Visited the national post's engineering office. They are renewing the drives on their letter and parcel sorters by open tender, and want a brushless servo motor with a built-in holding brake and position feedback. Expect 5,000 a year. The tender must not tie them to one supplier, so the interfaces are fixed:

- 70 mm square flange to IEC 60072-1: pilot 60 j6, four 5.8 mm holes on a 75 mm circle. M5 socket screws go in from the motor's side.
- Shaft end 11 j6 x 23 mm, key 4 x 4 x 18, M4 end thread.
- Installed cables with M23 plugs: 9 pins for power and brake, 17 for feedback. They arrive from the front, the outer side or the rear.
- Installed 400 V drives. They read 5 V incremental feedback (2,000 lines, index, commutation tracks) and a contact that opens on overheating.

Duty: 1.61 N m at stall, 4.74 N m peak, 620 W at 6,000 rpm, in 40 °C air on an aluminium plate about 300 mm square. A belt pulls 200 N anywhere on the shaft end; bearings should last 20,000 hours. Levering off a tight pulley can pull the shaft with 1 kN.

When the 24 V supply fails, the shaft must hold 4 N m and rock no more than 1 degree. It must still release at 21.6 V.

Room: 165 mm behind the mounting face and 90 mm above the shaft's axis, plugs excluded. Mass: 3 kg at most, since one fitter works overhead.

Paper dust is everywhere: IP50. Later lots may want a shaft seal, so leave room for one. Depot workshops must be able to change the feedback unit without opening the bearings.

This is a middle-priced product; bids are scored on price and upkeep. We are small-motor makers. Tooling must pay back at this volume, and bench hands assemble with fixtures, so no matching or shimming of pieces.

---

**Getting the torque without gears**

1. *Load cases.* 620 W at 628 rad/s is 0.99 N m. Stall at 1.61 N m sets the heating, and the 4.74 N m peak loads the shaft and key.

2. *Direct drive.* A reducer would need a motor that runs above 6,000 rpm, and its backlash would add to shaft play. The rotor's shaft is therefore the output.

3. *Stator: twelve teeth, one coil on each, for ten poles.* Distributed coils would cross at both ends, adding length and bench work. The stack is 63 mm across and 47.5 mm long, with a 33 mm bore. Stall asks for 1.61 / (2π x 0.01625² x 0.0475) = 20 kPa of shear in the gap, which I judge possible without a fan if the winding is potted to the housing. Four coils of 62 turns make a phase. I estimate 0.70 N m/A hot, so stall takes 1.61 / 0.70 = 2.3 A.

4. *Rotor: twenty NdFeB arcs glued on a 26 mm core.* At full speed each 4 g magnet pulls 0.004 x 628² x 0.0144 = 23 N on 179 mm² of glue, or 0.13 MPa. A glass band to 32 mm keeps them from flying outward if the glue ages, at 10 x 23 / (2π x 0.25 x 25.4) = 6 MPa of the hundreds it can bear, and leaves 0.5 mm of running clearance.

5. *Insulation.* PPSU liners stand 3 mm proud of the stack and wrap the tooth tips. They stand 180 °C; the thermal switch opens at 150 °C.

**Holding a load when the 24 V goes**

6. *Brake between winding and rear bearing.* Behind the bearing, its hub would sit on the shaft's 10 mm end instead of a 15 mm seat, and the bearing span would fall from 105 mm to about 78.

7. *Springs clamp a disc on both faces.* Six springs of 42.9 N, friction of 0.45 and a mean radius of 21.5 mm give 2 x 0.45 x 257 N x 0.0215 m = 5.0 N m. One face would give 2.5 and miss the 4 N m. The lining is phenolic (bakelite) with a friction filler. I rate the brake at 4.5 N m.

8. *The gap comes from ground pieces, not shims.* Spacer 6.55, less armature 3.9 and disc 2.5, leaves 0.15 mm. The coil has 1,270 turns at 0.5 A. I estimate that at 21.6 V and 120 °C it still releases across 0.25 mm, which is the wear limit.

9. *Rocking.* The disc floats on a 20 mm square hub. About 0.06 mm of play over a 7.5 mm half-flat gives 0.46 degrees. The armature's notches add 0.15 / 26, or 0.33 degrees.

**Belt pull, heat and the bearings**

10. *A 6202 in front locates; a 6000 at the rear slides under a wave spring.* With the belt at the tip, the front bearing carries 200 x (105.4 + 32.5) / 105.4 = 262 N. With a 7.8 kN rating it lasts (7,800 / 262)³ million turns, about 73,000 h at 6,000 rpm.

11. *Steel seat rings in the aluminium castings.* From 20 to 110 °C, a 35 mm aluminium seat would open 35 x 11e-6 x 90 = 0.035 mm more than the bearing. The steel rings grow with it.

12. *A pull on the shaft* goes through its shoulder, the bearing and a circlip into the front ring, which a second circlip holds behind the flange. At 1 kN the ring's end land shears at 1,000 / (π x 37.5 x 1.65) = 5 MPa.

13. *Shaft: C45.* Peak torque on the 8.5 mm circle left beside the keyway's floor gives 39 MPa. The belt at the tip bends the same circle at the keyway's inner end with 200 x 20 N mm, or 66 MPa. Doubled for the notch, they combine to √(132² + 3 x 78²) = 189 MPa, under C45's fatigue limit of about 250.

**A body that fits the flange, the screws and the dust**

14. *Two castings with an extruded housing between them.* A cast housing with 1 degree of draft over 82.5 mm would leave 1.4 mm a side to bore out. Four M4 x 100 bolts pass from recesses in the mounting face into the rear end bell.

15. *Corner reliefs* 41 mm long and 4.6 mm in radius round the mounting holes take M5 heads, small washers and the key. They leave only 1.4 mm to the stack's seat. The left and right sides also have two vee grooves each.

16. *Seals.* O-rings sit on both spigots and under the connectors. The cover's 1 mm gasket is squeezed to 0.75. The front ring's mouth has room for a 15 x 35 x 4 shaft seal.

**Cables from three directions**

17. *Bought angled M23 receptacles that swivel 180 degrees outward.* Fixed elbows would need a variant for each direction, and straight ones would send every cable upward.

18. *Leads.* Sleeved phase leads pass the brake in one rim channel and the thermal switch's leads in another. Encoder leads come forward through a window in the bell. All rise through the swivels and take the turn as a twist.

19. *Encoder last on the shaft*, a bought hollow-shaft unit on a spring tether. With the cover off it stands clear of the bell, so its screws and plug can be reached. Its own cap keeps lining dust off the code disc.

**Making 5,000 a year**

- Flange, bell and cover: die-cast A380, with draft and cored pockets. Flange and bell have about 0.5 mm of stock on their joint faces and spigots.
- Housing: 6063-T6 extrusion, sawn, bored and milled.
- Laminations: 475,000 a year, from a progressive die; M400-50A, coated and bonded.
- End insulators: moulded PPS-GF40. Their pegs have 0.25 mm of play, so scatter in shrinkage does not jam them.
- Liners: extruded PPSU, cut to length. Wedges: die-cut PPSU. Cover gasket: die-cut nitrile.
- Shaft, seat rings, brake hub: turned C45, ground where they fit.
- Bearing cap: turned 6061-T6.
- Brake body: turned 11SMnPb30. Armature and plate: blanked DC01, skin-hardened and ground. Spacers: stainless 303 ground to length.
- Friction disc: pressed, faced, then broached. Brake springs: coiled.
- Connection board: four-layer FR4.

**Putting it together**

1. Bond the stack, fit insulators and liners, wind, wedge, and solder on the board.
2. Shrink the housing on at 160 °C. Its bore opens 63 x 23e-6 x 140 = 0.20 mm against 0.08 of interference. Pot the winding.
3. Glue and band the magnets; press on the brake hub.
4. Put ring and bearing in the flange and press the rotor in from behind, since the 32 mm band cannot pass the ring's 30.6 mm lip. Guide both into the stator between centres.
5. Slide the built brake onto its hub. Lay the leads in their channels and draw them through the bell's ports.
6. Fit bell, tie bolts, brake screws, rear bearing, wave spring and cap.
7. Fit encoder and connectors. Hold the rotor with direct current, turn the encoder's hub to its commutation edge, lock it, and trim in the tether's slots.
8. Fit gasket, cover and key.

To change the encoder, take off the cover, pull one plug, undo two tether screws and two set screws, then repeat the phasing.

**Check against the brief**

| Target | Verdict |
|---|---|
| Flange, shaft end, M23, M5 screws | Met by drawing, but for the pilot's j6 (59.993 to 60.012). It is turned to 59.97 and should swell to 60.00 when the ring goes in; gauge it, and turn it after pressing if it strays |
| 1.61 / 4.74 N m, 620 W, 400 V | To be tested; back EMF estimated at 275 V at 6,000 rpm |
| 40 °C air | To be tested; housing estimated at 88 °C |
| 200 N, 20,000 h | Met for fatigue, 73,000 h; grease life at this heat to be worked out with the bearing's maker and tested |
| 1 kN pull | Met: 5 MPa in the ring's land, and the 6202 takes about 1.9 kN axially, half its static rating |
| Hold 4 N m | 5.0 calculated new, 4.9 worn; friction to be tested |
| Rock 1 degree | 0.8 at nominal sizes; 0.03 mm more play at the square makes it 1.0, so sum the tolerances. To be tested over a lot |
| Release at 21.6 V | To be tested |
| 165 mm behind face | Met, 146.2 with a connector turned back |
| 90 mm above axis | Met, 77.4 |
| 3 kg | 2.4 estimated; a sum by pieces comes nearer 2.7. To be weighed |
| IP50 | To be tested |
| Room for shaft seal | Met, 4.7 mm deep; the shaft gives its lip only 2.4 mm of land, to be tested with the seal chosen |
| Cables from front, outer side, rear | Met for direction, 180 degrees of swivel; from the front, plug and cable bend have 64 mm to the plate, to be checked on the installed cables |
| Feedback signals, overheating contact | Met by the bought units' ratings; pin assignment to be confirmed by the post |
| Feedback change | Met, bearings stay shut |
| No matching or shimming | Met for the fits and the brake's gap; the stack is built to height, with a sheet or two more or less; the stacking press must do that, not the bench |
| Middle price, tooling payback | Not costed; quotes for tools and parts are needed before the bid |

Weak spots still open: the brake has only 0.10 mm of wear in hand, so it is for holding, not regular stopping; ask the post how many power cuts must stop a running shaft. The potted winding cannot be repaired; ask if exchange suits its upkeep. The housing is thin at the reliefs: the shrink fit's 0.08 / 63 of strain means about 89 MPa in a 3.5 mm wall, so some 220 in 1.4 mm, about 6063-T6's yield. Cut the interference or thicken the wall, unless a full stress sum clears it.

design.py (build123d, millimetres) builds the pieces and their assembly, and ends with product, the parts list, where each made piece names the folder of its shop programs. Its other words: bodies: what moves as one, the first standing still; joins: how the copies of a body hold; joints: a tree, each at 0 in the pose drawn; after: joints that move first; holds_by: the pair that keeps a setting, or hand, or load; stops: copies that meet at the end of a range; springs: their two ends; cables: drawn only; order: each copy with the way it comes from, and how far; show: about six seconds of the product at work; stands: false if it is held, hung or bolted down; mounted: what a wall, door or bench holds; in_place: wound, tied or threaded where it sits; carries: the load of its use; yearly: how many are made in a year; spec: the ratings, loads, sizes and flows of such a product; drives: what moves each axis; tools: tool points with their payload. Part 1 of 2:

FILE: design.py
"""Brushless servo motor, 70 mm flange, with holding brake, encoder and two swivelling M23 connectors.

The mounting face is x = 0 and the shaft points to -x. Pieces that lie round the shaft are built with their z along it,
toward the rear, and their y upward; connector pieces are built round the middle of the base's underside.
"""
from functools import cache
from math import cos, radians, sin, tan

from build123d import *


# Body
FRAME, CORNER = 70, 5
AXIS_Z = FRAME / 2
HOUSING_X, BELL_X, COVER_X, BACK_X = 9, 91.5, 124, 140
GASKET_T, GASKET_GAP, COVER_LIP = 1, 0.75, 1  # the lip bears on the bell when the gasket is squeezed 25%
HOUSING_L, BELL_L, COVER_L = BELL_X - HOUSING_X, COVER_X - BELL_X, BACK_X - COVER_X
VEE_IN, VEE_AT, VEE_OUT, VEE_DEEP = 7.9, 12.4, 15.2, 2.8
COVER_SCREWS = [(21, 30), (-21, 30), (-30, -21), (30, -21)]
COVER_WALL, COVER_TAP = 2.4, 10

# IEC 60072-1 flange FF75 (pilot 60 j6) and shaft end 11 j6 x 23, with a DIN 6885 A key and an M4 end hole
PILOT_D, PILOT_H, MOUNT_PCD, MOUNT_D = 60, 2.5, 75, 5.8
RELIEF_L, RELIEF_R = 41, 4.6  # concentric with the mounting holes, for M5 socket heads on ISO 7092 washers
RELIEF_AT = MOUNT_PCD / 2 * cos(radians(45)) - RELIEF_R
SHAFT_D, SHAFT_OUT = 11, 23
KEY_W, KEYWAY_W, KEY_L, KEY_FLOOR, KEY_X = 4, 3.97, 18, 3, -12  # the keyway is P9
END_TAP, END_DRILL = 10, 13

# Joints of the body
LEAD_IN, SLIP, STOCK = 0.5, 0.04, 0.5
FRONT_REGISTER, REAR_REGISTER, SPIGOT_L = 62, 64, 4
GLAND_AT, GLAND_W, GLAND_DEEP = 1.2, 1.3, 0.8
TIE_BOLTS = [(30, 18.5), (-30, 18.5), (-30, -18.5), (30, -18.5)]
TIE_HOLE, TIE_SINK_D, TIE_SINK, TIE_TAP, TIE_DRILL = 4.4, 7.4, 4.5, 14.5, 16.5
FRONT_DOWEL, REAR_DOWEL, DOWEL_D, DOWEL_L, DOWEL_IN = (18.5, -30), (-18.5, -30), 3, 8, 4.5
DOWEL_PILOT, DOWEL_TIGHT, DOWEL_FREE = 2.9, 2.98, 3.03

# Bearings
FRONT_BEARING, FRONT_BEARING_X = (15, 21.4, 35, 11), 4  # 6202: bore, inner ring, outside, width
REAR_BEARING, REAR_BEARING_X = (10, 15.1, 26, 8), 110.9  # 6000; of its 0.9 of float, play, heat and tolerances take 0.77 at most
FRONT_RING_D, FRONT_RING_X, FRONT_RING_L, FRONT_RING_LIP = 40, -2.3, 18.8, 30.6  # a 6202 wants a shoulder of 30.8 at most
REAR_RING_D, COLLAR, COLLAR_L = 30, 0.8, 1.5
FRONT_RING_FIT, REAR_RING_FIT = 0.08, 0.06  # at 110 C the aluminium has taken back 0.04 and 0.03 of them
FRONT_SEAT_OPEN, REAR_SEAT_OPEN = 0.03, 0.04  # pressing a ring in closes its bore: the front one to 35.00, the rear one to a sliding 26 G7
FLANGE_SWELL = 0.03  # its ring widens the flange, so pilot and spigot are turned this much under size
PILOT_TURNED, FRONT_SPIGOT = PILOT_D - FLANGE_SWELL, FRONT_REGISTER - FLANGE_SWELL
WAVES, WAVE_BORE, WAVE_D, WAVE_T, WAVE_CREST = 3, 21, 25.6, 0.3, 35  # the preload washer; its crests in degrees
BORE_CLIP, SHAFT_CLIP, RING_CLIP = (37, 1.6), (14.3, 1.1), (37.5, 1.85)  # grooves to DIN 472 and DIN 471: diameter, width

# Rear end bell and bearing cap
WALL_X, WALL_T, CAP_X = 110, 3.5, 121
WALL_Z, HUB_Z = WALL_X - BELL_X, CAP_X - BELL_X
BRAKE_ROOM, BRAKE_PILOT_L, HUB_D = 60.4, 2, 37
BELL_INSIDE, FRONT_WALL, PAD_END = 63, 2.2, 26.5
CORNER_CORE = [(10, 36), (10, 27.4), (27.4, 10), (36, 10), (36, 36)]
WINDOW = [(7.5, 35), (7.5, 20.5), (15, 15.8), (30, 15.8), (30, 35)]
EARTH_AT, EARTH_Z, EARTH_SPOT, LUG_T, WASHER_T = (25, 0), 24.5, 10, 0.8, 0.5
CAP_D, CAP_T, CAP_SPIGOT, CAP_BORE, CAP_RECESS, CAP_FLOOR = 51, 3.5, 1, 20, 37, 1.3
CAP_SCREW_R, CAP_SCREW_ANGLES = 22, (30, 150, 270)

# Stator
STACK_X, SHEETS, SHEET_T = 23.2, 95, 0.5  # stacked to height, within 0.25, with a sheet or two more or less
STACK_L = SHEETS * SHEET_T
STATOR_D, STATOR_BORE, TEETH = 63, 33, 12
SHRINK_FIT = 0.08  # half of it is left at full load
HALF_PITCH = 180 / TEETH
TOOTH_W, SLOT_OPEN, SLOT_NECK, SLOT_FOOT, SLOT_BACK, SLOT_R = 4.6, 2.2, 17.3, 18.2, 28, 0.9
PEG_R, PEG_HOLE, PEG_ANGLES = 29.2, 2, (15, 135, 255)
PEG_PLAY = 0.25  # at the root of each moulded peg, in the stack's holes and in the board's
INSULATOR_D, INSULATOR_T, POST_H = 61.6, 3, 7.8
GATE_AT = 30.2  # a flat on the insulator's rim keeps the gate's vestige off the housing
LINER_T = 0.5
LINER_L = STACK_L + 2 * INSULATOR_T  # 3 of creepage from wire to stack: the liner stands proud at both ends and wraps the tooth tips
WEDGE_AT, WEDGE_W, WEDGE_T = 18.5, 4, 0.5
COIL_ROWS = [(19.7, 1.9), (26.7, 3.7)]  # place along the tooth, depth of winding
COIL_PAD_R, COIL_PAD_ANGLE, COIL_HOLE, WIRE_D = 21.8, 7.5, 1, 0.55
BOARD_X, BOARD_D, BOARD_BORE, BOARD_T, BOARD_PEG_HOLE = STACK_X + STACK_L + POST_H, 62.4, 34, 1.6, 1.7
LEAD_R, LEAD_HOLE, PHASE_LEAD_D, THERMAL_LEAD_D = 28.2, 1.1, 1.4, 1
PHASE_ANGLES, SWITCH_ANGLE = (51, 60, 69), 105
POTTING_OVER, SLEEVE_WALL, SLEEVE_END = 1.3, 0.4, 96  # resin covers the live solder joints; the leads leave it in sleeves that reach into the bell
SWITCH_W, SWITCH_T, SWITCH_L, SWITCH_GAP, SWITCH_GAP_AT = 4, 2.6, 8, 5.6, 26.5
SWITCH_R = COIL_ROWS[1][0] + SLEEVE_WALL + SWITCH_T / 2

# Rotor
POLES, MAGNET_ARC, MAGNET_L, GLUE_LINE = 10, 31, 25.4, 0.03
MAGNET_X = STACK_X + STACK_L / 2 - MAGNET_L  # the two rows overhang the stack evenly
CORE_D, MAGNET_D, BAND_D, CORE_COLLAR = 26, 31.5, 32, 27.5
NECK_D, TAIL_D = 20.5, 13.2  # inside their chamfers, the 19.2 and 12 of shoulder that a 6202 and a 6000 want
HUB_SHOULDER, HUB_SEAT, ENCODER_SEAT, SHAFT_END = 18.5, 15, 8, 136.8

# Brake
BRAKE_D, BRAKE_L, BRAKE_BORE = 58, 17.5, 14
GROOVE_IN, GROOVE_OUT, GROOVE_DEEP = 26, 43, 13
AIR_GAP, ARMATURE_T, PLATE_D, PLATE_T, PLATE_BORE = 0.15, 3.9, 60, 2.9, 33
DISC_T, DISC_D, LINING_BORE, LINING_STEP, LINING_STOCK = 2.5, 46, 40, 0.2, 0.2
DISC_BOSS_D, DISC_BOSS_L, DISC_PLAY, DISC_CORNER = 31, 5, 0.05, 2.5
BRAKE_X = WALL_X - BRAKE_L
ARMATURE_X = BRAKE_X - AIR_GAP - ARMATURE_T
DISC_X = ARMATURE_X - DISC_T
PLATE_X = DISC_X - PLATE_T
SPACER_D, SPACER_BORE, SPACER_L, SPACER_NOTCH, SINK_D = 5, 3.2, BRAKE_X - DISC_X, 5.15, 6.8
SPACER_R, SPACER_ANGLES = 26, (15, 135, 255)
SPRING_R, SPRING_ANGLES = 25.2, [angle + side for angle in SPACER_ANGLES for side in (-15, 15)]
SPRING_D, SPRING_WIRE, SPRING_L, SPRING_FREE, SPRING_POCKET = 5.5, 0.9, 12, 17, 5.8
BRAKE_SCREW_R, BRAKE_SCREW_ANGLES, BRAKE_TAP, BRAKE_DRILL = 24.5, (90, 205, 335), 8, 9.5  # uneven: the brake fits one way only
CHANNEL_R, CHANNEL_W = 29.5, 7  # the stator's sleeved leads pass the brake in two channels
BRAKE_LEAD_ANGLE, BRAKE_LEAD_SLOT = PHASE_ANGLES[1], 4
BRAKE_LEAD_Z = GROOVE_DEEP - BRAKE_LEAD_SLOT / 2
HUB_L, HUB_FLATS, HUB_CORNERS, HUB_CLEAR, HUB_LEAD_IN = 8, 20, 25, 0.5, 0.8
HUB_SWELL = 0.03  # the shaft widens the hub, so its square is milled this much under size and the disc still floats
HUB_MILLED = HUB_FLATS - HUB_SWELL
HUB_X = ARMATURE_X - HUB_CLEAR - HUB_L

# Encoder
ENCODER_X, ENCODER_D, TETHER_R, TETHER_T, TETHER_TRIM = CAP_X + CAP_T, 35, 22.5, 0.3, 8
ENCODER_BOARD_Z, SET_SCREW_Z, COLLAR_D = 5.3, 10.3, 16
PLUG_ANGLE, PLUG_Z, PLUG_END, RIBBON_R = 120, 8.3, 20.5, 27.5

SWIVEL_X, SWIVEL_Y = 105.2, 15
BASE_W, BASE_H, BASE_FOOT, BASE_BLOCK, BASE_PITCH = 25.4, 13.6, 3.2, 10.2, 19.8
ELBOW_Z, ELBOW_R, BARREL_Z, BARREL_R = 13.8, 14.1, 27.1, 13.1
NOSE_TIP, HOOD_FRONT, CROWN_FRONT, CROWN_BACK = -41, -22.4, 40.4, 42.4
ELBOW_BORE = 15
PORT_D, PORT_DEEP, PORT_SINK_D, PORT_SINK, PORT_TAP, PORT_DRILL = 16.4, 10.5, 19, 1.8, 3.5, 4.2
CARRIER_D, CARRIER_FRONT, CARRIER_BACK, PIN_TIP, PIN_TAIL = 17, -30, -13, -38, -16  # the crimp barrels end inside the carrier
THIN_CONTACT, THICK_CONTACT = (1, 1.6), (2, 2.8)  # pin, barrel
CARRIER_PROUD, BARREL_SUNK, EARTH_AHEAD = 3, 2, 2  # 5 of creepage from a phase pin to the shell; earth makes first and breaks last


def polar(radius, angle):
    return radius * cos(radians(angle)), radius * sin(radians(angle))


def ring_of(radius, angles):
    return [polar(radius, angle) for angle in angles]


MOUNT_HOLES = ring_of(MOUNT_PCD / 2, range(45, 360, 90))
BRAKE_SCREWS, SPACERS, SPRINGS = ring_of(BRAKE_SCREW_R, BRAKE_SCREW_ANGLES), ring_of(SPACER_R, SPACER_ANGLES), ring_of(SPRING_R, SPRING_ANGLES)
CAP_SCREWS, TETHER_SCREWS = ring_of(CAP_SCREW_R, CAP_SCREW_ANGLES), ring_of(TETHER_R, (0, 180))
SLOT_ANGLES = [2 * HALF_PITCH * k for k in range(TEETH)]
TOOTH_ANGLES = [angle + HALF_PITCH for angle in SLOT_ANGLES]
PEGS = ring_of(PEG_R, PEG_ANGLES)
PHASE_PADS = ring_of(LEAD_R, PHASE_ANGLES)
BASE_SCREWS = [(a * BASE_PITCH / 2, b * BASE_PITCH / 2) for a in (-1, 1) for b in (-1, 1)]
PORTS = [(side * SWIVEL_Y, SWIVEL_X - BELL_X) for side in (-1, 1)]  # across and along the bell's top
PORT_SCREWS = [(x + a, z + b) for x, z in PORTS for a, b in BASE_SCREWS]
POWER_PINS = dict(zip("ABCD", [(4.6, -2.6), (0, -5.3), (-4.6, -2.6), (0, 0)]))
BRAKE_PINS = dict(zip("EFGHL", ring_of(5.8, (20, 55, 125, 160, 90))))
SIGNAL_PINS = dict(enumerate(ring_of(6.2, range(15, 360, 30)) + ring_of(3, range(90, 450, 72)), 1))


# ---------------------------------------------------------------- sketches and cutters that several pieces use

def half_section(*points):
    """A closed outline of (radius, z) to revolve; a third number rounds that corner."""
    with BuildSketch(Plane.XZ) as section:
        Polygon(*[p[:2] for p in points], align=None)
        for p in points:
            if len(p) == 3:
                fillet(section.vertices().sort_by_distance(p[:2])[0], p[2])
    return section.sketch


def band(inner, outer, z0, z1):
    """The half section of a ring between two diameters."""
    return half_section((inner / 2, z0), (outer / 2, z0), (outer / 2, z1), (inner / 2, z1))


def frame_outline(z):
    with BuildSketch(Plane.XY.offset(z)) as outline:
        RectangleRounded(FRAME, FRAME, CORNER)
    return outline.sketch


def spigot_waste(register, face, way):
    """What the lathe takes off round a spigot: joint face, O-ring groove, lead-in and end."""
    r, root = (register - SLIP) / 2, register / 2 - GLAND_DEEP
    points = [(FRAME, 0), (r, 0), (r, GLAND_AT), (root, GLAND_AT), (root, GLAND_AT + GLAND_W), (r, GLAND_AT + GLAND_W),
              (r, SPIGOT_L - 0.6), (r - 0.3, SPIGOT_L), (0, SPIGOT_L), (0, SPIGOT_L + 2), (FRAME, SPIGOT_L + 2)]
    return half_section(*[(radius, face + way * z) for radius, z in points])


def drilled(*steps):
    """A blind hole going down from z = 0 in (diameter, depth) steps; the last ends in a 140 degree point."""
    points, top = [(0, 0)], 0
    for diameter, depth in steps:
        points += [(diameter / 2, -top), (diameter / 2, -depth)]
        top = depth
    with BuildPart() as hole:
        revolve(half_section(*points, (0, -top - steps[-1][0] / 2 * tan(radians(20)))), Axis.Z)
    return hole.part


def core_pin(radius, depth, draft):
    with BuildPart() as pin:
        revolve(half_section((0, 0), (radius, 0), (radius - depth * tan(radians(draft)), depth, 1), (0, depth)), Axis.Z)
    return pin.part


def dowel_hole(diameter):
    return drilled((diameter, DOWEL_IN), (DOWEL_PILOT, DOWEL_IN + 1))


def from_rear(points, z):
    return [Pos(x, y, z) for x, y in points]


def from_front(points, z):
    return [Pos(x, y, z) * Rot(180, 0, 0) for x, y in points]


# ---------------------------------------------------------------- body

def flange_casting():
    rear, end, waist, bore = HOUSING_X + STOCK, HOUSING_X + SPIGOT_L + STOCK, HOUSING_X / 2, FRONT_RING_D / 2
    pilot, spigot = PILOT_D / 2, FRONT_REGISTER / 2
    with BuildPart() as casting:
        extrude(frame_outline(rear), amount=-(rear + STOCK), taper=1.5)
        revolve(half_section((0, -PILOT_H - STOCK), (pilot + 0.4, -PILOT_H - STOCK), (pilot + 0.6, -STOCK, 0.8), (spigot + 2, -STOCK),
                             (spigot + 2, rear), (spigot + 0.7, rear, 0.8), (spigot + 0.4, end), (0, end)), Axis.Z)
        revolve(half_section((0, -PILOT_H - STOCK), (bore - 0.3, -PILOT_H - STOCK), (bore - 0.8, waist), (bore - 0.3, end), (0, end)),
                Axis.Z, mode=Mode.SUBTRACT)
        # six cored pockets between hub and spigot leave six ribs
        with BuildSketch(Plane.XY.offset(end), mode=Mode.PRIVATE) as pockets:
            for angle in range(0, 360, 60):
                SlotArc(Edge.make_circle(25.6, start_angle=angle + 9, end_angle=angle + 51), 5.2)
        extrude(pockets.sketch, amount=-12, taper=2.8, mode=Mode.SUBTRACT)
        fillet(casting.edges().filter_by_position(Axis.Z, end - 12.1, end - 11.9).filter_by(lambda e: e.bounding_box().size.Z < 0.1), 1)
        # the corners are cored from the mounting face: mounting holes, tie bolt recesses and four pockets
        with Locations(*from_rear(MOUNT_HOLES, -STOCK)):
            add(core_pin(MOUNT_D / 2 - 0.3, rear + 2, 3), mode=Mode.SUBTRACT)
        with Locations(*from_rear(TIE_BOLTS, -STOCK)):
            add(core_pin(TIE_SINK_D / 2 - 0.3, TIE_SINK, 4.5), mode=Mode.SUBTRACT)
            add(core_pin(TIE_HOLE / 2, rear + 2, 4), mode=Mode.SUBTRACT)
        with Locations(*from_rear([(y, x) for x, y in TIE_BOLTS], -STOCK)):
            add(core_pin(3.2, 5.5, 4.5), mode=Mode.SUBTRACT)
    return casting.part


def make_front_flange():
    bore, pilot, seat, end = FRONT_RING_D / 2, PILOT_TURNED / 2, FRONT_RING_X + COLLAR_L, HOUSING_X + SPIGOT_L
    with BuildPart() as flange:
        add(flange_casting())
        revolve(spigot_waste(FRONT_SPIGOT, HOUSING_X, 1), Axis.Z, mode=Mode.SUBTRACT)
        revolve(half_section((FRAME, 0), (pilot, 0), (pilot, LEAD_IN - PILOT_H), (pilot - LEAD_IN, -PILOT_H), (bore + 1, -PILOT_H),
                             (bore + 1, seat), (bore + 0.3, seat), (bore, seat + 0.6), (bore, end), (0, end), (0, -5), (FRAME, -5)),
                Axis.Z, mode=Mode.SUBTRACT)
        with Locations(*from_front(MOUNT_HOLES, 0)):
            Hole(MOUNT_D / 2)
        with Locations(*from_front(TIE_BOLTS, 0)):
            CounterBoreHole(TIE_HOLE / 2, TIE_SINK_D / 2, TIE_SINK)
        with Locations(FRONT_DOWEL):
            Hole(DOWEL_FREE / 2)
    return flange.part


def housing_profile():
    """The extrusion: two vee grooves in each side, four tie bolt holes and a bore with stock in it."""
    with BuildSketch() as profile:
        RectangleRounded(FRAME, FRAME, CORNER)
        with BuildSketch(mode=Mode.SUBTRACT) as vees:
            Polygon((FRAME / 2, VEE_IN), (FRAME / 2, VEE_OUT), (FRAME / 2 - VEE_DEEP, VEE_AT), align=None)
            fillet(vees.vertices().sort_by(Axis.X)[0], 0.8)
            mirror(about=Plane.XZ)
            mirror(about=Plane.YZ)
        Circle(FRONT_REGISTER / 2 - STOCK, mode=Mode.SUBTRACT)
        with Locations(*TIE_BOLTS):
            Circle(TIE_HOLE / 2, mode=Mode.SUBTRACT)
    return profile.sketch


def housing_bore():
    """(radius, z) from the rear: register for the bell, stator seat, shoulder, register for the flange."""
    rear, seat, front, shoulder = REAR_REGISTER / 2, STATOR_D / 2, FRONT_REGISTER / 2, STACK_X - HOUSING_X
    return [(rear + 0.35, HOUSING_L), (rear, HOUSING_L - 0.9), (rear, HOUSING_L - SPIGOT_L - 0.5), (seat, HOUSING_L - SPIGOT_L - 2),
            (seat, shoulder), (front, shoulder), (front, 0.9), (front + 0.35, 0)]


def make_stator_housing():
    with BuildPart() as housing:
        extrude(housing_profile(), amount=HOUSING_L)
        revolve(half_section((0, HOUSING_L), *housing_bore(), (0, 0)), Axis.Z, mode=Mode.SUBTRACT)
        with BuildSketch():  # room for the mounting bolts and their key
            with GridLocations(2 * RELIEF_AT + 30, 2 * RELIEF_AT + 30, 2, 2):
                RectangleRounded(30, 30, RELIEF_R)
        extrude(amount=RELIEF_L, mode=Mode.SUBTRACT)
        with Locations(*from_front([FRONT_DOWEL], 0), *from_rear([REAR_DOWEL], HOUSING_L)):
            add(dowel_hole(DOWEL_TIGHT), mode=Mode.SUBTRACT)
    return housing.part


def corner_cores():
    """The rear half of the bell's die reaches past the bearing wall in each corner; under the connectors it leaves wide windows."""
    with BuildPart() as cores:
        for points, sides in ((CORNER_CORE, (Plane.YZ, Plane.XZ)), (WINDOW, (Plane.YZ,))):
            with BuildSketch(Plane.XY.offset(WALL_Z + WALL_T)):
                Polygon(*points, align=None)
                for side in sides:
                    mirror(about=side)
            extrude(amount=FRONT_WALL - WALL_Z - WALL_T, taper=2.2)
    return cores.part


def wall_bosses(holes, radius, z):
    """A boss round each hole, run out into the nearest wall."""
    with BuildSketch(Plane.XY.offset(z)) as bosses:
        for x, y in holes:
            with Locations(Pos(x, y) * Rot(0, 0, (0 if x > 0 else 180) if abs(x) > abs(y) else (90 if y > 0 else 270)) * Pos(4, 0)):
                SlotCenterToCenter(8, 2 * radius)
        Rectangle(FRAME - 2, FRAME - 2, mode=Mode.INTERSECT)
    return bosses.sketch


def bell_casting():
    rear, tip, floor, top = BELL_L + STOCK, -SPIGOT_L - STOCK, WALL_Z + WALL_T, HUB_Z + STOCK
    step, bore, spigot = WALL_Z - BRAKE_PILOT_L, REAR_RING_D / 2, REAR_REGISTER / 2
    with BuildPart() as casting:
        extrude(frame_outline(rear), amount=-(rear + STOCK), taper=0.8)
        with BuildSketch(Plane.XY.offset(rear)):  # stock on the connectors' face
            with Locations((0, FRAME / 2 - 1)):
                Rectangle(FRAME - 2 * CORNER, 3.6)
        extrude(amount=-(rear + STOCK), taper=0.8)
        revolve(half_section((0, tip), (spigot + 0.4, tip), (spigot + 0.7, -STOCK, 0.8), (spigot + 2, -STOCK), (spigot + 2, 0), (0, 0)), Axis.Z)
        with BuildSketch(Plane.XY.offset(rear)):
            RectangleRounded(BELL_INSIDE, BELL_INSIDE, 3)
        extrude(amount=FRONT_WALL - rear, taper=1.8, mode=Mode.SUBTRACT)
        with BuildPart():  # the bearing wall hangs on four webs
            with BuildSketch(Plane.XY.offset(FRONT_WALL)):
                RectangleRounded(FRAME - 4, FRAME - 4, CORNER)
            extrude(amount=floor - FRONT_WALL)
            add(corner_cores(), mode=Mode.SUBTRACT)
        for holes, radius, end in ((COVER_SCREWS, 4, rear), (TIE_BOLTS, 4, TIE_DRILL + 2.5), ([REAR_DOWEL], 3.4, DOWEL_IN + 3)):
            extrude(wall_bosses(holes, radius, FRONT_WALL), amount=end - FRONT_WALL, taper=1.8)
        # pads keep the base screws' holes blind, since they lie outside the base seals
        for start, places, size in ((FRONT_WALL, [(27, 30.7), (-27, 30.7)], (12, 4.6)), (floor, [(0, 31)], (14.6, 4))):
            with BuildSketch(Plane.XY.offset(start)):
                with Locations(*places):
                    RectangleRounded(*size, 1.2)
            extrude(amount=PAD_END - start, taper=1.8)
        revolve(half_section((0, tip), (BRAKE_ROOM / 2, tip), (BRAKE_ROOM / 2 - 0.75, step), (BRAKE_D / 2 - 0.3, step),
                             (BRAKE_D / 2 - 0.5, WALL_Z - STOCK), (0, WALL_Z - STOCK)), Axis.Z, mode=Mode.SUBTRACT)
        revolve(half_section((0, WALL_Z), (HUB_D / 2 + 2, WALL_Z), (HUB_D / 2 + 2, floor), (HUB_D / 2, floor, 1), (HUB_D / 2 - 0.45, top),
                             (0, top)), Axis.Z)
        with BuildSketch(Plane.XY.offset(floor)):  # a lobe on the hub for each cap screw
            with PolarLocations(CAP_SCREW_R - 4, 3, CAP_SCREW_ANGLES[0]):
                SlotCenterToCenter(8, 7.2)
        extrude(amount=top - floor, taper=3.5)
        with Locations(*from_rear([EARTH_AT], floor)):
            Cone(3.8, 3.6, EARTH_Z + STOCK - floor, align=(Align.CENTER, Align.CENTER, Align.MIN))
        revolve(half_section((0, WALL_Z - STOCK), (bore - 0.85, WALL_Z - STOCK), (bore - 0.28, top), (0, top)), Axis.Z, mode=Mode.SUBTRACT)
    return casting.part


def make_rear_end_bell():
    bore, pilot, step = REAR_RING_D / 2, BRAKE_D / 2, WALL_Z - BRAKE_PILOT_L
    top = Plane((0, FRAME / 2, 0), x_dir=(-1, 0, 0), z_dir=(0, 1, 0))
    with BuildPart() as bell:
        add(bell_casting())
        revolve(spigot_waste(REAR_REGISTER, 0, -1), Axis.Z, mode=Mode.SUBTRACT)
        revolve(half_section((0, step), (pilot + 0.3, step), (pilot, step + 0.3), (pilot, WALL_Z), (bore, WALL_Z),
                             (bore, HUB_Z - COLLAR_L - 0.6), (bore + 0.3, HUB_Z - COLLAR_L), (bore + 1, HUB_Z - COLLAR_L), (bore + 1, HUB_Z),
                             (pilot, HUB_Z), (pilot, BELL_L), (FRAME, BELL_L), (FRAME, BELL_L + 2), (0, BELL_L + 2)), Axis.Z, mode=Mode.SUBTRACT)
        split(bisect_by=top, keep=Keep.BOTTOM)
        with Locations(*[top.location * Pos(x, z) for x, z in PORTS]):
            CounterBoreHole(PORT_D / 2, PORT_SINK_D / 2, PORT_SINK, PORT_DEEP)
        with Locations(*[top.location * Pos(x, z) for x, z in PORT_SCREWS]):
            add(drilled((2.5, PORT_TAP), (2.05, PORT_DRILL)), mode=Mode.SUBTRACT)
        with Locations(*from_front(TIE_BOLTS, 0)):
            add(drilled((4, TIE_TAP), (3.3, TIE_DRILL)), mode=Mode.SUBTRACT)
        with Locations(*from_front([REAR_DOWEL], 0)):
            add(dowel_hole(DOWEL_FREE), mode=Mode.SUBTRACT)
        with Locations(*from_rear(COVER_SCREWS, BELL_L)):
            add(drilled((3, COVER_TAP), (2.5, COVER_TAP + 1)), mode=Mode.SUBTRACT)
        with Locations(*from_rear(CAP_SCREWS, HUB_Z)):
            Hole(3 / 2)
        with Locations(*from_rear(BRAKE_SCREWS, HUB_Z)):
            Hole(3.4 / 2)
        with Locations(*from_rear([EARTH_AT], HUB_Z)):  # spot-faced bare for the earth lug
            CounterBoreHole(3 / 2, EARTH_SPOT / 2, HUB_Z - EARTH_Z)
    return bell.part


def make_encoder_cover():
    depth = COVER_L - COVER_WALL
    with BuildPart() as cover:
        extrude(frame_outline(0), amount=COVER_L, taper=1.2)
        fillet(cover.edges().group_by(Axis.Z)[-1], 0.8)
        with BuildSketch():
            RectangleRounded(BELL_INSIDE + 1.6, BELL_INSIDE + 1.6, 3)
        extrude(amount=depth, taper=2.6, mode=Mode.SUBTRACT)
        extrude(wall_bosses(COVER_SCREWS, 4.7, depth), amount=-depth, taper=2.6)
        with BuildSketch(Plane.XY.offset(depth)):  # four ribs, whose ends centre the cover in the bell
            with PolarLocations(30.9, 4):
                RectangleRounded(5.6, 5, 1.2)
        extrude(amount=-depth, taper=2.6)
        fillet(cover.faces().filter_by(Plane.XY).sort_by(Axis.Z)[-2].edges(), 1)
        with BuildSketch():  # the gasket's bed
            RectangleRounded(FRAME - 2 * COVER_LIP, FRAME - 2 * COVER_LIP, CORNER - COVER_LIP)
        extrude(amount=GASKET_GAP, taper=10, mode=Mode.SUBTRACT)
        with BuildSketch(Plane.XY.offset(GASKET_GAP)):
            with PolarLocations(BELL_INSIDE / 2 - 1.3, 4):
                RectangleRounded(2.4, 3.2, 0.8)
        extrude(amount=-2.8, taper=7)
        with Locations(*COVER_SCREWS):
            add(core_pin(2.35, COVER_L + 2, 2.4), mode=Mode.SUBTRACT)
    return cover.part


def gasket_outline():
    with BuildSketch() as outline:
        Rectangle(FRAME, FRAME)
        RectangleRounded(BELL_INSIDE, BELL_INSIDE, 3, mode=Mode.SUBTRACT)
        add(wall_bosses(COVER_SCREWS, 4.8, 0))
        RectangleRounded(FRAME - 2 * COVER_LIP - 0.5, FRAME - 2 * COVER_LIP - 0.5, CORNER - COVER_LIP, mode=Mode.INTERSECT)
        with Locations(*COVER_SCREWS):
            Circle(3.2 / 2, mode=Mode.SUBTRACT)
    return outline.sketch


def make_cover_gasket():
    with BuildPart() as gasket:
        extrude(gasket_outline(), amount=GASKET_T)
    return gasket.part


# ---------------------------------------------------------------- connectors (bought)

BARREL = Plane((0, 0, BARREL_Z), x_dir=(0, 1, 0), z_dir=(1, 0, 0))
BARREL_AXIS = Axis(BARREL.origin, BARREL.z_dir)


def make_connector_base():
    with BuildPart() as base:
        with BuildSketch():
            RectangleRounded(BASE_W, BASE_W, 2.8)
        extrude(amount=BASE_H)
        revolve(half_section((8.9, 0), (9.9, 0), (9.9, 1.15), (11.9, 1.15), (11.9, 0), (20, 0), (20, BASE_BLOCK), (12.6, BASE_BLOCK),
                             (12.3, BASE_BLOCK + 0.5), (12.3, BASE_H), (10.7, BASE_H), (10.3, BASE_H - 1), (10.3, 3), (8.9, 3)), Axis.Z, mode=Mode.INTERSECT)
        with BuildSketch(Plane.XY.offset(BASE_FOOT)):  # scallops round the screw heads
            with GridLocations(BASE_PITCH + 4.6, BASE_PITCH + 4.6, 2, 2):
                RectangleRounded(10, 10, 2.7)
        extrude(amount=BASE_H, mode=Mode.SUBTRACT)
        with Locations(*BASE_SCREWS):
            Hole(2.8 / 2)
    return base.part


@cache
def connector_shell():
    """Elbow and hood as one hollow body: barrel, upright, crown, flutes and the reliefs over the base screws."""
    back = ELBOW_R + 0.5
    with BuildPart() as shell:
        revolve(BARREL * half_section((0, HOOD_FRONT), (BARREL_R, HOOD_FRONT, 0.6), (BARREL_R, 4, 20), (15.2, back), (0, back)), BARREL_AXIS)
        for x, z, half in ((HOOD_FRONT, CROWN_FRONT, 3.3), (back, CROWN_BACK, 4.4)):
            with BuildSketch(Plane.YZ.offset(x)) as crown:
                Polygon((-half - 3, z - 6), (half + 3, z - 6), (half, z), (-half, z), align=None)
                fillet(crown.vertices().group_by(Axis.Y)[-1], 0.8)
        loft(ruled=True)
        with BuildPart():
            revolve(half_section((0, ELBOW_Z), (12.6, ELBOW_Z), (14, 16, 2), (12.3, 30), (0, 30)), Axis.Z)
            Box(40, 25.8, 80, mode=Mode.INTERSECT)
        with Locations((5.4, 0, ELBOW_Z)):
            Box(10, 30, BARREL_Z - ELBOW_Z, align=(Align.MIN, Align.CENTER, Align.MIN))
        with BuildPart(mode=Mode.INTERSECT):
            revolve(half_section((0, ELBOW_Z), (ELBOW_R - 1, ELBOW_Z), (ELBOW_R, ELBOW_Z + 1), (ELBOW_R, CROWN_BACK + 0.3, 1.5), (0, CROWN_BACK + 0.3)), Axis.Z)
            with Locations((0, 0, ELBOW_Z)):
                Box(30, 30, 40, align=(Align.MAX, Align.CENTER, Align.MIN))
        for angles, start, end in (((28, 45, 60, 120, 135, 152), HOOD_FRONT - 1, 4), ((-35, 215), HOOD_FRONT + 2, -11)):
            with BuildSketch(BARREL.offset(start)):
                with Locations(*ring_of(BARREL_R + 1.1, angles)):
                    Circle(1.5)
            extrude(amount=end - start, mode=Mode.SUBTRACT)
        with BuildSketch(Plane.XY.offset(BARREL_Z)):
            with Locations((-11, 15), (-11, -15)):
                RectangleRounded(7.6, 6, 2.4)
        extrude(amount=8, both=True, mode=Mode.SUBTRACT)
        # the hood's screw, its latch and a round pad on the crown
        for x, outer, inner, depth in ((9.6, 2.6, 2.1, 1), (0, 3.4, 2.9, 0.35), (-18.5, 1.8, 0, 0.6)):
            z = CROWN_FRONT + (CROWN_BACK - CROWN_FRONT) * (x - HOOD_FRONT) / (back - HOOD_FRONT)
            with BuildSketch(Plane((x, 0, z - depth))):
                Circle(outer)
                if inner:
                    Circle(inner, mode=Mode.SUBTRACT)
                if x > 0:
                    RegularPolygon(1.1, 6)
            extrude(amount=3, mode=Mode.SUBTRACT)
        # the wires' way
        revolve(BARREL * half_section((0, HOOD_FRONT), (10.2, HOOD_FRONT), (10.2, -14), (9.4, -14), (9.4, 9, 6), (0, 9)), BARREL_AXIS, mode=Mode.SUBTRACT)
        Cylinder(ELBOW_BORE / 2, 2 * BARREL_Z, mode=Mode.SUBTRACT)
    return shell.part


def hood_side(gap):
    """All that lies on the hood's side of the slanted seam."""
    seam = [(-15, 13), (-12.8, 16.4), (5.3, 34.7), (7.1, 34.7), (12.4, 40), (12.8, 45)]
    with BuildSketch(Plane.XZ) as side:
        Polygon((-30, 13), *[(x + gap, z - gap) for x, z in seam], (-30, 45), align=None)
    return side.sketch


def make_connector_hood():
    with BuildPart() as hood:
        add(connector_shell())
        extrude(hood_side(0), amount=20, both=True, mode=Mode.INTERSECT)
    return hood.part


def make_connector_elbow():
    with BuildPart() as elbow:
        add(connector_shell())
        with BuildPart(mode=Mode.SUBTRACT):  # the seam is open at the outside and shut further in
            extrude(hood_side(0.22), amount=20, both=True)
            revolve(BARREL * band(0, 23, -31, 8), BARREL_AXIS, mode=Mode.SUBTRACT)
        extrude(hood_side(0), amount=20, both=True, mode=Mode.SUBTRACT)
        # swivel tube, with its O-ring groove and the bead that keeps it in the base
        revolve(half_section((ELBOW_BORE / 2, ELBOW_Z), (ELBOW_BORE / 2, -1.4), (8.6, -1.4), (9.1, -0.5), (9.1, -0.05), (8.8, -0.05), (8.8, 7),
                             (10.25, 7), (10.25, 9), (9.1, 9), (9.1, 11), (10.25, 11), (10.25, BASE_H), (12, BASE_H), (12, ELBOW_Z)), Axis.Z)
    return elbow.part


def make_friction_sleeve():
    with BuildPart() as sleeve:  # its waves press on the swivel tube, and its rim bites into the base
        revolve(half_section((8.8, 3), (10.3, 3), (10.3, 3.4), (9.2, 3.4), (9.2, 6.8), (8.8, 6.8)), Axis.Z)
    return sleeve.part


def nose_section(plain, turns):
    """An M23 x 1 sleeve: plain lead, thread, groove for the plug's O-ring, and the shank that sits in the hood."""
    root, crest, start = 10.9, 11.38, NOSE_TIP + plain
    land, floor = crest - 0.16, CARRIER_FRONT + CARRIER_PROUD
    thread = [(radius, start + k + x) for k in range(turns) for radius, x in ((root, 0.15), (crest, 0.5), (crest, 0.65), (root, 1))]
    return BARREL * half_section((10, NOSE_TIP), (root - 0.3, NOSE_TIP), (root, NOSE_TIP + 0.3), *thread, (land, start + turns + 0.3),
                                 (land, -25.4), (9.5, -25.4), (9.5, -23), (land, -23), (land, HOOD_FRONT),
                                 (10.2, HOOD_FRONT), (10.2, -14), (CARRIER_D / 2, -14), (CARRIER_D / 2, floor),
                                 (9.8, floor), (9.8, NOSE_TIP + 0.5))


def coding_key():
    with BuildSketch(BARREL.offset(CARRIER_FRONT)) as key:
        with Locations((0, 9.5)):
            Rectangle(1.8, 1.4)
    return key.sketch


def make_feedback_nose():
    with BuildPart() as nose:
        revolve(nose_section(1.2, 12), BARREL_AXIS)
        extrude(coding_key(), amount=-9)
        with BuildSketch(BARREL.offset(NOSE_TIP)):  # three tracks for a quick-lock plug
            with PolarLocations(11.6, 3, 133):
                Rectangle(2, 3.8)
        extrude(amount=13.4, mode=Mode.SUBTRACT)
    return nose.part


def make_power_nose():
    with BuildPart() as nose:
        revolve(nose_section(5.6, 9), BARREL_AXIS)
        extrude(coding_key(), amount=-9)
    return nose.part


def make_contact(pin, barrel, ahead=0):
    tip, shoulder = PIN_TIP - ahead, CARRIER_FRONT + BARREL_SUNK
    with BuildPart() as contact:
        revolve(half_section((0, tip), (pin / 4, tip), (pin / 2, tip + pin / 2), (pin / 2, shoulder), (barrel / 2, shoulder),
                             (barrel / 2, PIN_TAIL), (0, PIN_TAIL)), Axis.Z)
    return contact.part


def contact_carrier(thin, thick):
    with BuildPart() as carrier:
        with BuildSketch(BARREL.offset(CARRIER_FRONT)):
            Circle(CARRIER_D / 2)
        extrude(amount=CARRIER_BACK - CARRIER_FRONT)
        for pins, sizes in ((thin, THIN_CONTACT), (thick, THICK_CONTACT)):
            for pin in pins.values():
                with Locations(BARREL.location * Pos(*pin)):
                    add(make_contact(*sizes), mode=Mode.SUBTRACT)
                with Locations(BARREL.location * Pos(*pin, CARRIER_BACK)):
                    Hole(sizes[1] / 2, CARRIER_BACK - PIN_TAIL)
    return carrier.part


@cache
def make_earth_spring():
    """Joins the earth pin to the shell: an eye round its barrel, an arm between the low-voltage pins, and a leaf that presses on the nose's bore."""
    eye, rim, strip, arm = THICK_CONTACT[1] / 2, CARRIER_D / 2, 0.3, 72.5
    with BuildPart() as spring:
        with BuildSketch(BARREL.offset(-20)):
            Circle(eye + strip)
            Rectangle(rim - 0.5, strip, rotation=arm, align=(Align.MIN, Align.CENTER))
            SlotArc(Edge.make_three_point_arc(polar(rim - 0.6, arm), polar(rim, arm + 20), polar(rim - 0.6, arm + 40)), strip)
            Circle(eye, mode=Mode.SUBTRACT)
        extrude(amount=3)
    return spring.part


def make_feedback_insert():
    return contact_carrier(SIGNAL_PINS, {})


def make_power_insert():
    with BuildPart() as carrier:
        add(contact_carrier(BRAKE_PINS, POWER_PINS))
        add(make_earth_spring(), mode=Mode.SUBTRACT)
    return carrier.part


# ---------------------------------------------------------------- standard parts

def shank(d, length, top=0):
    return [(0, -length), (0.38 * d, -length), (d / 2, 0.12 * d - length), (d / 2, top)]


def hex_socket(flats, z):
    with BuildSketch(Plane.XY.offset(z)) as socket:
        RegularPolygon(flats / 2, 6, major_radius=False)
    return socket.sketch


def make_cap_screw(d, length, head, key):
    with BuildPart() as screw:
        revolve(half_section(*shank(d, length), (head / 2, 0), (head / 2, 0.9 * d), (0.45 * head, d), (0, d)), Axis.Z)
        extrude(hex_socket(key, d), amount=-0.55 * d, mode=Mode.SUBTRACT)
    return screw.part


def make_pan_screw(d, length, head, height):
    with BuildPart() as screw:
        revolve(half_section(*shank(d, length), (head / 2, 0), (head / 2, height, 0.55 * height), (0, height)), Axis.Z)
        with BuildSketch(Plane.XY.offset(height)):
            Rectangle(0.9 * d, 0.22 * d)
            Rectangle(0.22 * d, 0.9 * d)
        extrude(amount=-0.6 * height, mode=Mode.SUBTRACT)
    return screw.part


def make_plate_screw():
    with BuildPart() as screw:
        revolve(half_section(*shank(3, 16, -1.86), (3.36, 0), (0, 0)), Axis.Z)
        extrude(hex_socket(2, 0), amount=-1.3, mode=Mode.SUBTRACT)
    return screw.part


def make_set_screw():
    with BuildPart() as screw:
        revolve(half_section(*shank(3, 4), (0, 0)), Axis.Z)
        extrude(hex_socket(1.5, 0), amount=-1.5, mode=Mode.SUBTRACT)
    return screw.part


def make_dowel():
    r = DOWEL_D / 2
    with BuildPart() as dowel:
        revolve(half_section((0, 0), (r - 0.3, 0), (r, 0.3), (r, DOWEL_L - 0.3), (r - 0.3, DOWEL_L), (0, DOWEL_L)), Axis.Z)
    return dowel.part


def make_o_ring(bore, cord):
    with BuildPart() as ring:
        Torus((bore + cord) / 2, cord / 2)
    return ring.part


def ball_track(bore, outside, width, play=0):
    """The ring that the balls sweep."""
    with BuildPart() as track:
        with Locations((0, 0, width / 2)):
            Torus((bore + outside) / 4, 0.15 * (outside - bore) + play)
    return track.part


def make_inner_ring(bore, ring, outside, width):
    with BuildPart() as race:
        revolve(band(bore, ring, 0, width), Axis.Z)
        chamfer(race.edges().filter_by(GeomType.CIRCLE).group_by(SortBy.RADIUS)[0], 0.4)
        add(ball_track(bore, outside, width, 0.03), mode=Mode.SUBTRACT)
    return race.part


def make_outer_ring(bore, ring, outside, width):
    """With its balls, cage and shields, which stand back from the faces."""
    with BuildPart() as race:
        revolve(band(0.84 * outside, outside, 0, width), Axis.Z)
        chamfer(race.edges().filter_by(GeomType.CIRCLE).group_by(SortBy.RADIUS)[-1], 0.4)
        revolve(band(ring + 0.1, 0.84 * outside, 0.4, width - 0.4), Axis.Z)
        add(ball_track(bore, outside, width))
    return race.part


def make_circlip(inner, outer, thickness, eye_radius, eye):
    with BuildPart() as clip:
        with BuildSketch():
            Circle(outer / 2)
            Circle(inner / 2, mode=Mode.SUBTRACT)
            Rectangle(1.2 * eye, outer, align=(Align.CENTER, Align.MIN), mode=Mode.SUBTRACT)
            with Locations((-eye, eye_radius), (eye, eye_radius)):
                Circle(eye / 2)
                Circle(eye / 4, mode=Mode.SUBTRACT)
        extrude(amount=thickness)
    return clip.part


def make_wave_spring():
    """Three waves between the rear bearing's outer ring and the cap; 2.5 high when free."""
    rise, step = CAP_X - CAP_SPIGOT - REAR_BEARING_X - REAR_BEARING[3] - WAVE_T, 180 / WAVES
    low, high = (band(WAVE_BORE, WAVE_D, z, z + WAVE_T) for z in (0, rise))
    with BuildPart() as spring:
        for k, (crest, following) in enumerate([(low, high), (high, low)] * WAVES):
            revolve(Rot(0, 0, k * step) * crest, Axis.Z, WAVE_CREST)
            loft([Rot(0, 0, k * step + WAVE_CREST) * crest, Rot(0, 0, (k + 1) * step) * following], ruled=True)
    return spring.part


def make_key():
    with BuildPart() as key:
        with BuildSketch():
            SlotOverall(KEY_L, KEY_W)
        extrude(amount=KEY_W)
        chamfer(key.edges().group_by(Axis.Z)[0] + key.edges().group_by(Axis.Z)[-1], 0.2)
    return key.part


def make_earth_lug():
    with BuildPart() as lug:
        with BuildSketch():
            Circle(3)
            Rectangle(2.6, 4.4, align=(Align.CENTER, Align.MIN))
            Circle(1.6, mode=Mode.SUBTRACT)
        extrude(amount=LUG_T)
        with BuildSketch(Plane.XZ.offset(-4)):
            with Locations((0, 1.55)):
                Circle(1.5)
        extrude(amount=-4)
    return lug.part


def make_earth_boot():
    with BuildPart() as boot:  # shrunk over the lug's barrel and the lead
        revolve(half_section((1.48, 4.5), (1.9, 4.5), (1.9, 8.2), (1.2, 9), (1.2, 10), (0.8, 10), (0.8, 8.8), (1.48, 8)), Axis.Z)
    return boot.part


# ---------------------------------------------------------------- bearing seats

RING_CLIP_Z = HOUSING_X + SPIGOT_L - FRONT_RING_X  # a circlip behind the flange takes a pull on the shaft; 1 kN shears its land with 5 MPa


def make_front_seat_ring():
    outer, collar, seat = (FRONT_RING_D + FRONT_RING_FIT) / 2, FRONT_RING_D / 2 + COLLAR, (FRONT_BEARING[2] + FRONT_SEAT_OPEN) / 2
    bearing, (groove, width) = FRONT_BEARING_X - FRONT_RING_X, BORE_CLIP
    shoulder = bearing + FRONT_BEARING[3]
    with BuildPart() as ring:  # its mouth takes the optional 15 x 35 x 4 shaft seal
        revolve(half_section((seat + LEAD_IN, 0), (collar, 0), (collar, COLLAR_L), (outer, COLLAR_L), (outer, FRONT_RING_L - 1),
                             (outer - 0.4, FRONT_RING_L), (FRONT_RING_LIP / 2, FRONT_RING_L), (FRONT_RING_LIP / 2, shoulder),
                             (seat, shoulder), (seat, LEAD_IN)), Axis.Z)
        revolve(band(0, groove, bearing - width, bearing), Axis.Z, mode=Mode.SUBTRACT)
        revolve(band(RING_CLIP[0], 2 * collar, RING_CLIP_Z, RING_CLIP_Z + RING_CLIP[1]), Axis.Z, mode=Mode.SUBTRACT)
    return ring.part


def make_rear_seat_ring():
    outer, collar = (REAR_RING_D + REAR_RING_FIT) / 2, REAR_RING_D / 2 + COLLAR
    seat, length = (REAR_BEARING[2] + REAR_SEAT_OPEN) / 2, CAP_X - WALL_X
    with BuildPart() as ring:
        revolve(half_section((seat, 0), (outer - 0.4, 0), (outer, 1), (outer, length - COLLAR_L), (collar, length - COLLAR_L),
                             (collar, length), (seat + LEAD_IN, length), (seat, length - LEAD_IN)), Axis.Z)
    return ring.part


def make_bearing_cap():
    spigot, rim = (REAR_BEARING[2] - SLIP) / 2, CAP_D / 2
    with BuildPart() as cap:
        revolve(half_section((CAP_BORE / 2, -CAP_SPIGOT), (spigot - 0.2, -CAP_SPIGOT), (spigot, 0.2 - CAP_SPIGOT), (spigot, 0),
                             (rim - LEAD_IN, 0), (rim, LEAD_IN), (rim, CAP_T - LEAD_IN), (rim - LEAD_IN, CAP_T), (CAP_RECESS / 2, CAP_T),
                             (CAP_RECESS / 2, CAP_FLOOR), (CAP_BORE / 2, CAP_FLOOR)), Axis.Z)
        with Locations(*CAP_SCREWS):
            Hole(3.4 / 2)
        with Locations(*TETHER_SCREWS):
            Hole(2.5 / 2)
    return cap.part


# ---------------------------------------------------------------- stator

def beside_tooth(along, across):
    """A point by the tooth below the slot on +x: so far along the tooth's middle, so far toward the slot."""
    c, s = cos(radians(HALF_PITCH)), sin(radians(HALF_PITCH))
    return along * c + across * s, across * c - along * s


SLOT_CORNER = (SLOT_BACK - TOOTH_W / 2 * sin(radians(HALF_PITCH))) / cos(radians(HALF_PITCH))  # along the tooth
SLOT_SIDE = [(SLOT_NECK, -SLOT_OPEN / 2), beside_tooth(SLOT_FOOT, TOOTH_W / 2), beside_tooth(SLOT_CORNER, TOOTH_W / 2)]  # tip, foot, back corner


@cache
def slot_outline(inset=0):
    """The slot on +x inside a lining of that thickness, with its opening to the bore."""
    (tip_x, tip_y), (foot_x, foot_y), _ = SLOT_SIDE
    apex = (tip_x - tip_y * (foot_x - tip_x) / (foot_y - tip_y), 0)
    with BuildSketch() as slot:
        Polygon(apex, *SLOT_SIDE[1:], *[(x, -y) for x, y in SLOT_SIDE[:0:-1]], align=None)
        fillet(slot.vertices().sort_by(Axis.X)[1:], SLOT_R)
        if inset:
            offset(amount=-inset, kind=Kind.INTERSECTION)
        with Locations((SLOT_NECK, 0)):
            Rectangle(3.6, SLOT_OPEN)
    return slot.sketch


def toothed_ring(outside, bore):
    with BuildSketch() as ring:
        Circle(outside / 2)
        Circle(bore / 2, mode=Mode.SUBTRACT)
        with PolarLocations(0, TEETH):
            add(slot_outline(), mode=Mode.SUBTRACT)
    return ring.sketch


def switch_gap():
    """Room for the thermal switch in the insulator's rim and the board's edge."""
    with BuildSketch() as gap:
        with PolarLocations(SWITCH_GAP_AT + 4, 1, SWITCH_ANGLE):
            RectangleRounded(8, SWITCH_GAP, 1)
    return gap.sketch


def make_lamination():
    with BuildPart() as lamination:
        extrude(toothed_ring(STATOR_D + SHRINK_FIT, STATOR_BORE), amount=SHEET_T)
        with Locations(*PEGS):
            Hole(PEG_HOLE / 2)
    return lamination.part

@cache
def make_end_insulator():
    below, above = (PEG_HOLE - PEG_PLAY) / 2, (BOARD_PEG_HOLE - PEG_PLAY) / 2
    with BuildPart() as insulator:
        revolve(half_section((28.6, INSULATOR_T), (29.8, INSULATOR_T), (29.7, POST_H - 1), (28.7, POST_H - 1)), Axis.Z)
        extrude(switch_gap(), amount=POST_H, taper=-1, mode=Mode.SUBTRACT)
        extrude(toothed_ring(INSULATOR_D, STATOR_BORE + 2), amount=INSULATOR_T)
        split(bisect_by=Plane.XZ.offset(GATE_AT), keep=Keep.BOTTOM)
        with BuildSketch(Plane.XY.offset(INSULATOR_T)):  # a cheek on each tooth keeps its coil out of the bore
            with PolarLocations(COIL_ROWS[0][0] - 0.7, TEETH, HALF_PITCH):
                RectangleRounded(1.2, TOOTH_W - 0.2, 0.4)
        extrude(amount=3, taper=1.5)
        for peg in PEGS:  # a post for the board above, a peg for the stack below
            with BuildPart(mode=Mode.PRIVATE) as post:
                revolve(half_section((0, -2), (below - 0.27, -2), (below - 0.04, -1.6), (below, 0), (1.5, 0), (1.35, POST_H), (above, POST_H),
                                     (above - 0.04, POST_H + BOARD_T), (above - 0.27, POST_H + 2), (0, POST_H + 2)), Axis.Z)
            with Locations(peg):
                add(post.part)
    return insulator.part


def make_slot_liner():
    with BuildPart() as liner:
        with BuildSketch(Plane.XY.offset(-INSULATOR_T)):
            add(slot_outline())
            add(slot_outline(LINER_T), mode=Mode.SUBTRACT)
        extrude(amount=LINER_L)
    return liner.part


@cache
def make_slot_wedge():
    with BuildPart() as wedge:  # shuts the slot's opening from one insulator to the other
        with Locations((WEDGE_AT, 0, -INSULATOR_T)):
            Box(WEDGE_T, WEDGE_W, LINER_L, align=(Align.MIN, Align.CENTER, Align.MIN))
    return wedge.part


@cache
def coil_envelope():
    """The winding on a tooth that lies along +x, with its two ends led back through the board, each against its hole's side."""
    with BuildPart() as winding:
        for along, depth in COIL_ROWS:
            with BuildSketch(Plane.YZ.offset(along)):
                with Locations((0, STACK_L / 2)):
                    RectangleRounded(TOOTH_W + 2 * (LINER_T + depth), LINER_L + 2 * depth, depth)
        loft(ruled=True)
        with BuildSketch(Plane.XY.offset(STACK_L + INSULATOR_T + 1)):
            with Locations(*ring_of(COIL_PAD_R + (COIL_HOLE - WIRE_D - SLIP) / 2, (-COIL_PAD_ANGLE, COIL_PAD_ANGLE))):
                Circle(WIRE_D / 2)
        extrude(amount=POST_H + BOARD_T - INSULATOR_T - 0.4)
    return winding.part


def make_coil():
    with BuildPart() as coil:
        add(coil_envelope())
        with Locations((0, 0, STACK_L / 2)):
            Box(STATOR_D, TOOTH_W + 2 * LINER_T, LINER_L, mode=Mode.SUBTRACT)
    return coil.part


def sleeve_shape(wall):
    """The thermal switch and its two leads, grown by wall. It stands on the rear insulator (z = 0), against the outside of an end winding."""
    neck, end = SLEEVE_WALL + SWITCH_L, SLEEVE_END - (STACK_X + STACK_L + INSULATOR_T)
    switch, leads = (SWITCH_R, SWITCH_W, SWITCH_T), (LEAD_R, 2 * THERMAL_LEAD_D + 0.2, THERMAL_LEAD_D + 0.1)
    with BuildPart() as shape:
        for z, (along, width, thickness) in ((SLEEVE_WALL - wall, switch), (neck, switch), (neck + 3, leads), (end, leads)):
            with BuildSketch(Plane((along, 0, z))):
                SlotOverall(width + 2 * wall, thickness + 2 * wall, rotation=90)
        loft(ruled=True)
    return shape.part


def make_thermal_switch():
    with BuildPart() as switch:
        with BuildSketch(Plane((SWITCH_R, 0, SLEEVE_WALL))):
            SlotOverall(SWITCH_W, SWITCH_T, rotation=90)
        extrude(amount=SWITCH_L)
    return switch.part


def make_thermal_sleeve():
    with BuildPart() as sleeve:  # shut at the switch and unbroken to the bell: the 5 V circuit has no joint or bare metal near the winding
        add(sleeve_shape(SLEEVE_WALL))
        add(sleeve_shape(0), mode=Mode.SUBTRACT)
    return sleeve.part


def make_phase_sleeve():
    return make_tube(PHASE_LEAD_D, PHASE_LEAD_D + 2 * SLEEVE_WALL, SLEEVE_END - BOARD_X - BOARD_T)


@cache
def board_outline():
    with BuildSketch() as outline:
        Circle(BOARD_D / 2)
        Circle(BOARD_BORE / 2, mode=Mode.SUBTRACT)
        add(switch_gap(), mode=Mode.SUBTRACT)
    return outline.sketch


def make_connection_board():
    with BuildPart() as board:
        extrude(board_outline(), amount=BOARD_T)
        with Locations(*ring_of(COIL_PAD_R, [a + side * COIL_PAD_ANGLE for a in TOOTH_ANGLES for side in (-1, 1)])):
            Hole(COIL_HOLE / 2)
        with Locations(*PHASE_PADS):
            Hole(LEAD_HOLE / 2)
        with Locations(*PEGS):
            Hole(BOARD_PEG_HOLE / 2)
    return board.part


# Places on the stack, whose front face is z = 0
INSULATOR_PLACES = [Rot(0, 0, 2 * PEG_ANGLES[0]) * Rot(180, 0, 0), Pos(0, 0, STACK_L)]
SLOT_PLACES = [Rot(0, 0, angle) for angle in SLOT_ANGLES]
COIL_PLACES = [Rot(0, 0, angle) for angle in TOOTH_ANGLES]
SWITCH_PLACE = Pos(0, 0, STACK_L + INSULATOR_T) * Rot(0, 0, SWITCH_ANGLE)
POTTING_BORE = STATOR_BORE + 0.4


def slot_resin():
    """All that liner, wedge and coils leave free in one slot; a rib of the mandrel fills its opening."""
    with BuildPart() as resin:
        extrude(Pos(0, 0, -INSULATOR_T) * slot_outline(LINER_T), amount=LINER_L, dir=(0, 0, 1))
        split(bisect_by=Plane.YZ.offset(WEDGE_AT))
        add(make_slot_wedge(), mode=Mode.SUBTRACT)
        with PolarLocations(0, 2, -HALF_PITCH, 4 * HALF_PITCH):
            add(coil_envelope(), mode=Mode.SUBTRACT)
    return resin.part


def make_potting():
    board, bore, front = BOARD_X - STACK_X, POTTING_BORE / 2, -INSULATOR_T
    with BuildPart() as resin:  # cast under vacuum round a mandrel, whose collar sets the rear face from the housing's joint face
        revolve(half_section((bore, front), (bore, front - 2.4), (bore + 0.8, front - 3.2), (21, front - 3.2), (22.6, front - 4.8),
                             (FRONT_REGISTER / 2, front - 4.8), (FRONT_REGISTER / 2, front)), Axis.Z)
        revolve(band(POTTING_BORE, STATOR_D, STACK_L + INSULATOR_T, board + BOARD_T + POTTING_OVER), Axis.Z)
        extrude(Pos(0, 0, board) * board_outline(), amount=BOARD_T, mode=Mode.SUBTRACT)
        with Locations(*from_rear(PHASE_PADS, board + BOARD_T + POTTING_OVER)):
            Hole(PHASE_LEAD_D / 2 + SLEEVE_WALL, POTTING_OVER)
        for piece, places in ((coil_envelope(), COIL_PLACES), (make_end_insulator(), INSULATOR_PLACES), (sleeve_shape(SLEEVE_WALL), [SWITCH_PLACE])):
            with Locations(*places):
                add(piece, mode=Mode.SUBTRACT)
        slot = slot_resin()
        with Locations(*SLOT_PLACES):
            add(slot)
    return resin.part


# ---------------------------------------------------------------- rotor

MAGNET_END = MAGNET_X + 2 * MAGNET_L
FRONT_STEPS = [(SHAFT_D, -SHAFT_OUT, 0), (FRONT_BEARING[0] + 0.01, 0, FRONT_BEARING_X + FRONT_BEARING[3]),
               (NECK_D, FRONT_BEARING_X + FRONT_BEARING[3], MAGNET_X - 1.5), (CORE_COLLAR, MAGNET_X - 1.5, MAGNET_X)]
REAR_STEPS = [(ENCODER_SEAT - 0.01, SHAFT_END, CAP_X - CAP_SPIGOT), (REAR_BEARING[0] + 0.01, CAP_X - CAP_SPIGOT, REAR_BEARING_X),
              (TAIL_D, REAR_BEARING_X, HUB_X + HUB_L), (HUB_SEAT + 0.03, HUB_X + HUB_L, HUB_X),
              (HUB_SHOULDER, HUB_X, MAGNET_END + LEAD_IN), (CORE_D, MAGNET_END + LEAD_IN, MAGNET_X)]  # diameter, from, to
KEY_SEAT = Plane((KEY_FLOOR, 0, KEY_X), x_dir=(0, 0, 1), z_dir=(1, 0, 0))


def stepped(steps, stock=0):
    """(radius, z) from an end of the shaft inward, with a lead-in on each step."""
    way = 1 if steps[0][2] > steps[0][1] else -1
    return [p for d, start, end in steps
            for p in ((d / 2 - LEAD_IN, start), (d / 2 + stock, start + way * (LEAD_IN + stock)), (d / 2 + stock, end))]


def make_shaft():
    with BuildPart() as shaft:
        revolve(half_section((0, -SHAFT_OUT), *stepped(FRONT_STEPS), *stepped(REAR_STEPS)[::-1], (0, SHAFT_END)), Axis.Z)
        revolve(band(SHAFT_CLIP[0], NECK_D, FRONT_BEARING_X - SHAFT_CLIP[1], FRONT_BEARING_X), Axis.Z, mode=Mode.SUBTRACT)
        with BuildSketch(KEY_SEAT):
            SlotOverall(KEY_L, KEYWAY_W)
        extrude(amount=KEY_W, mode=Mode.SUBTRACT)
        with Locations(*from_front([(0, 0)], -SHAFT_OUT)):
            add(drilled((4, END_TAP), (3.3, END_DRILL)), mode=Mode.SUBTRACT)
            Cone(0, 2.5, 2.5, align=(Align.CENTER, Align.CENTER, Align.MAX), mode=Mode.SUBTRACT)
    return shaft.part


def make_magnet():
    with BuildPart() as magnet:  # north and south poles alternate round the core
        revolve(band(CORE_D + 2 * GLUE_LINE, MAGNET_D, 0, MAGNET_L), Axis.Z, MAGNET_ARC)
    return magnet.part


def make_tube(inner, outer, length):
    with BuildPart() as tube:
        revolve(band(inner, outer, 0, length), Axis.Z)
    return tube.part
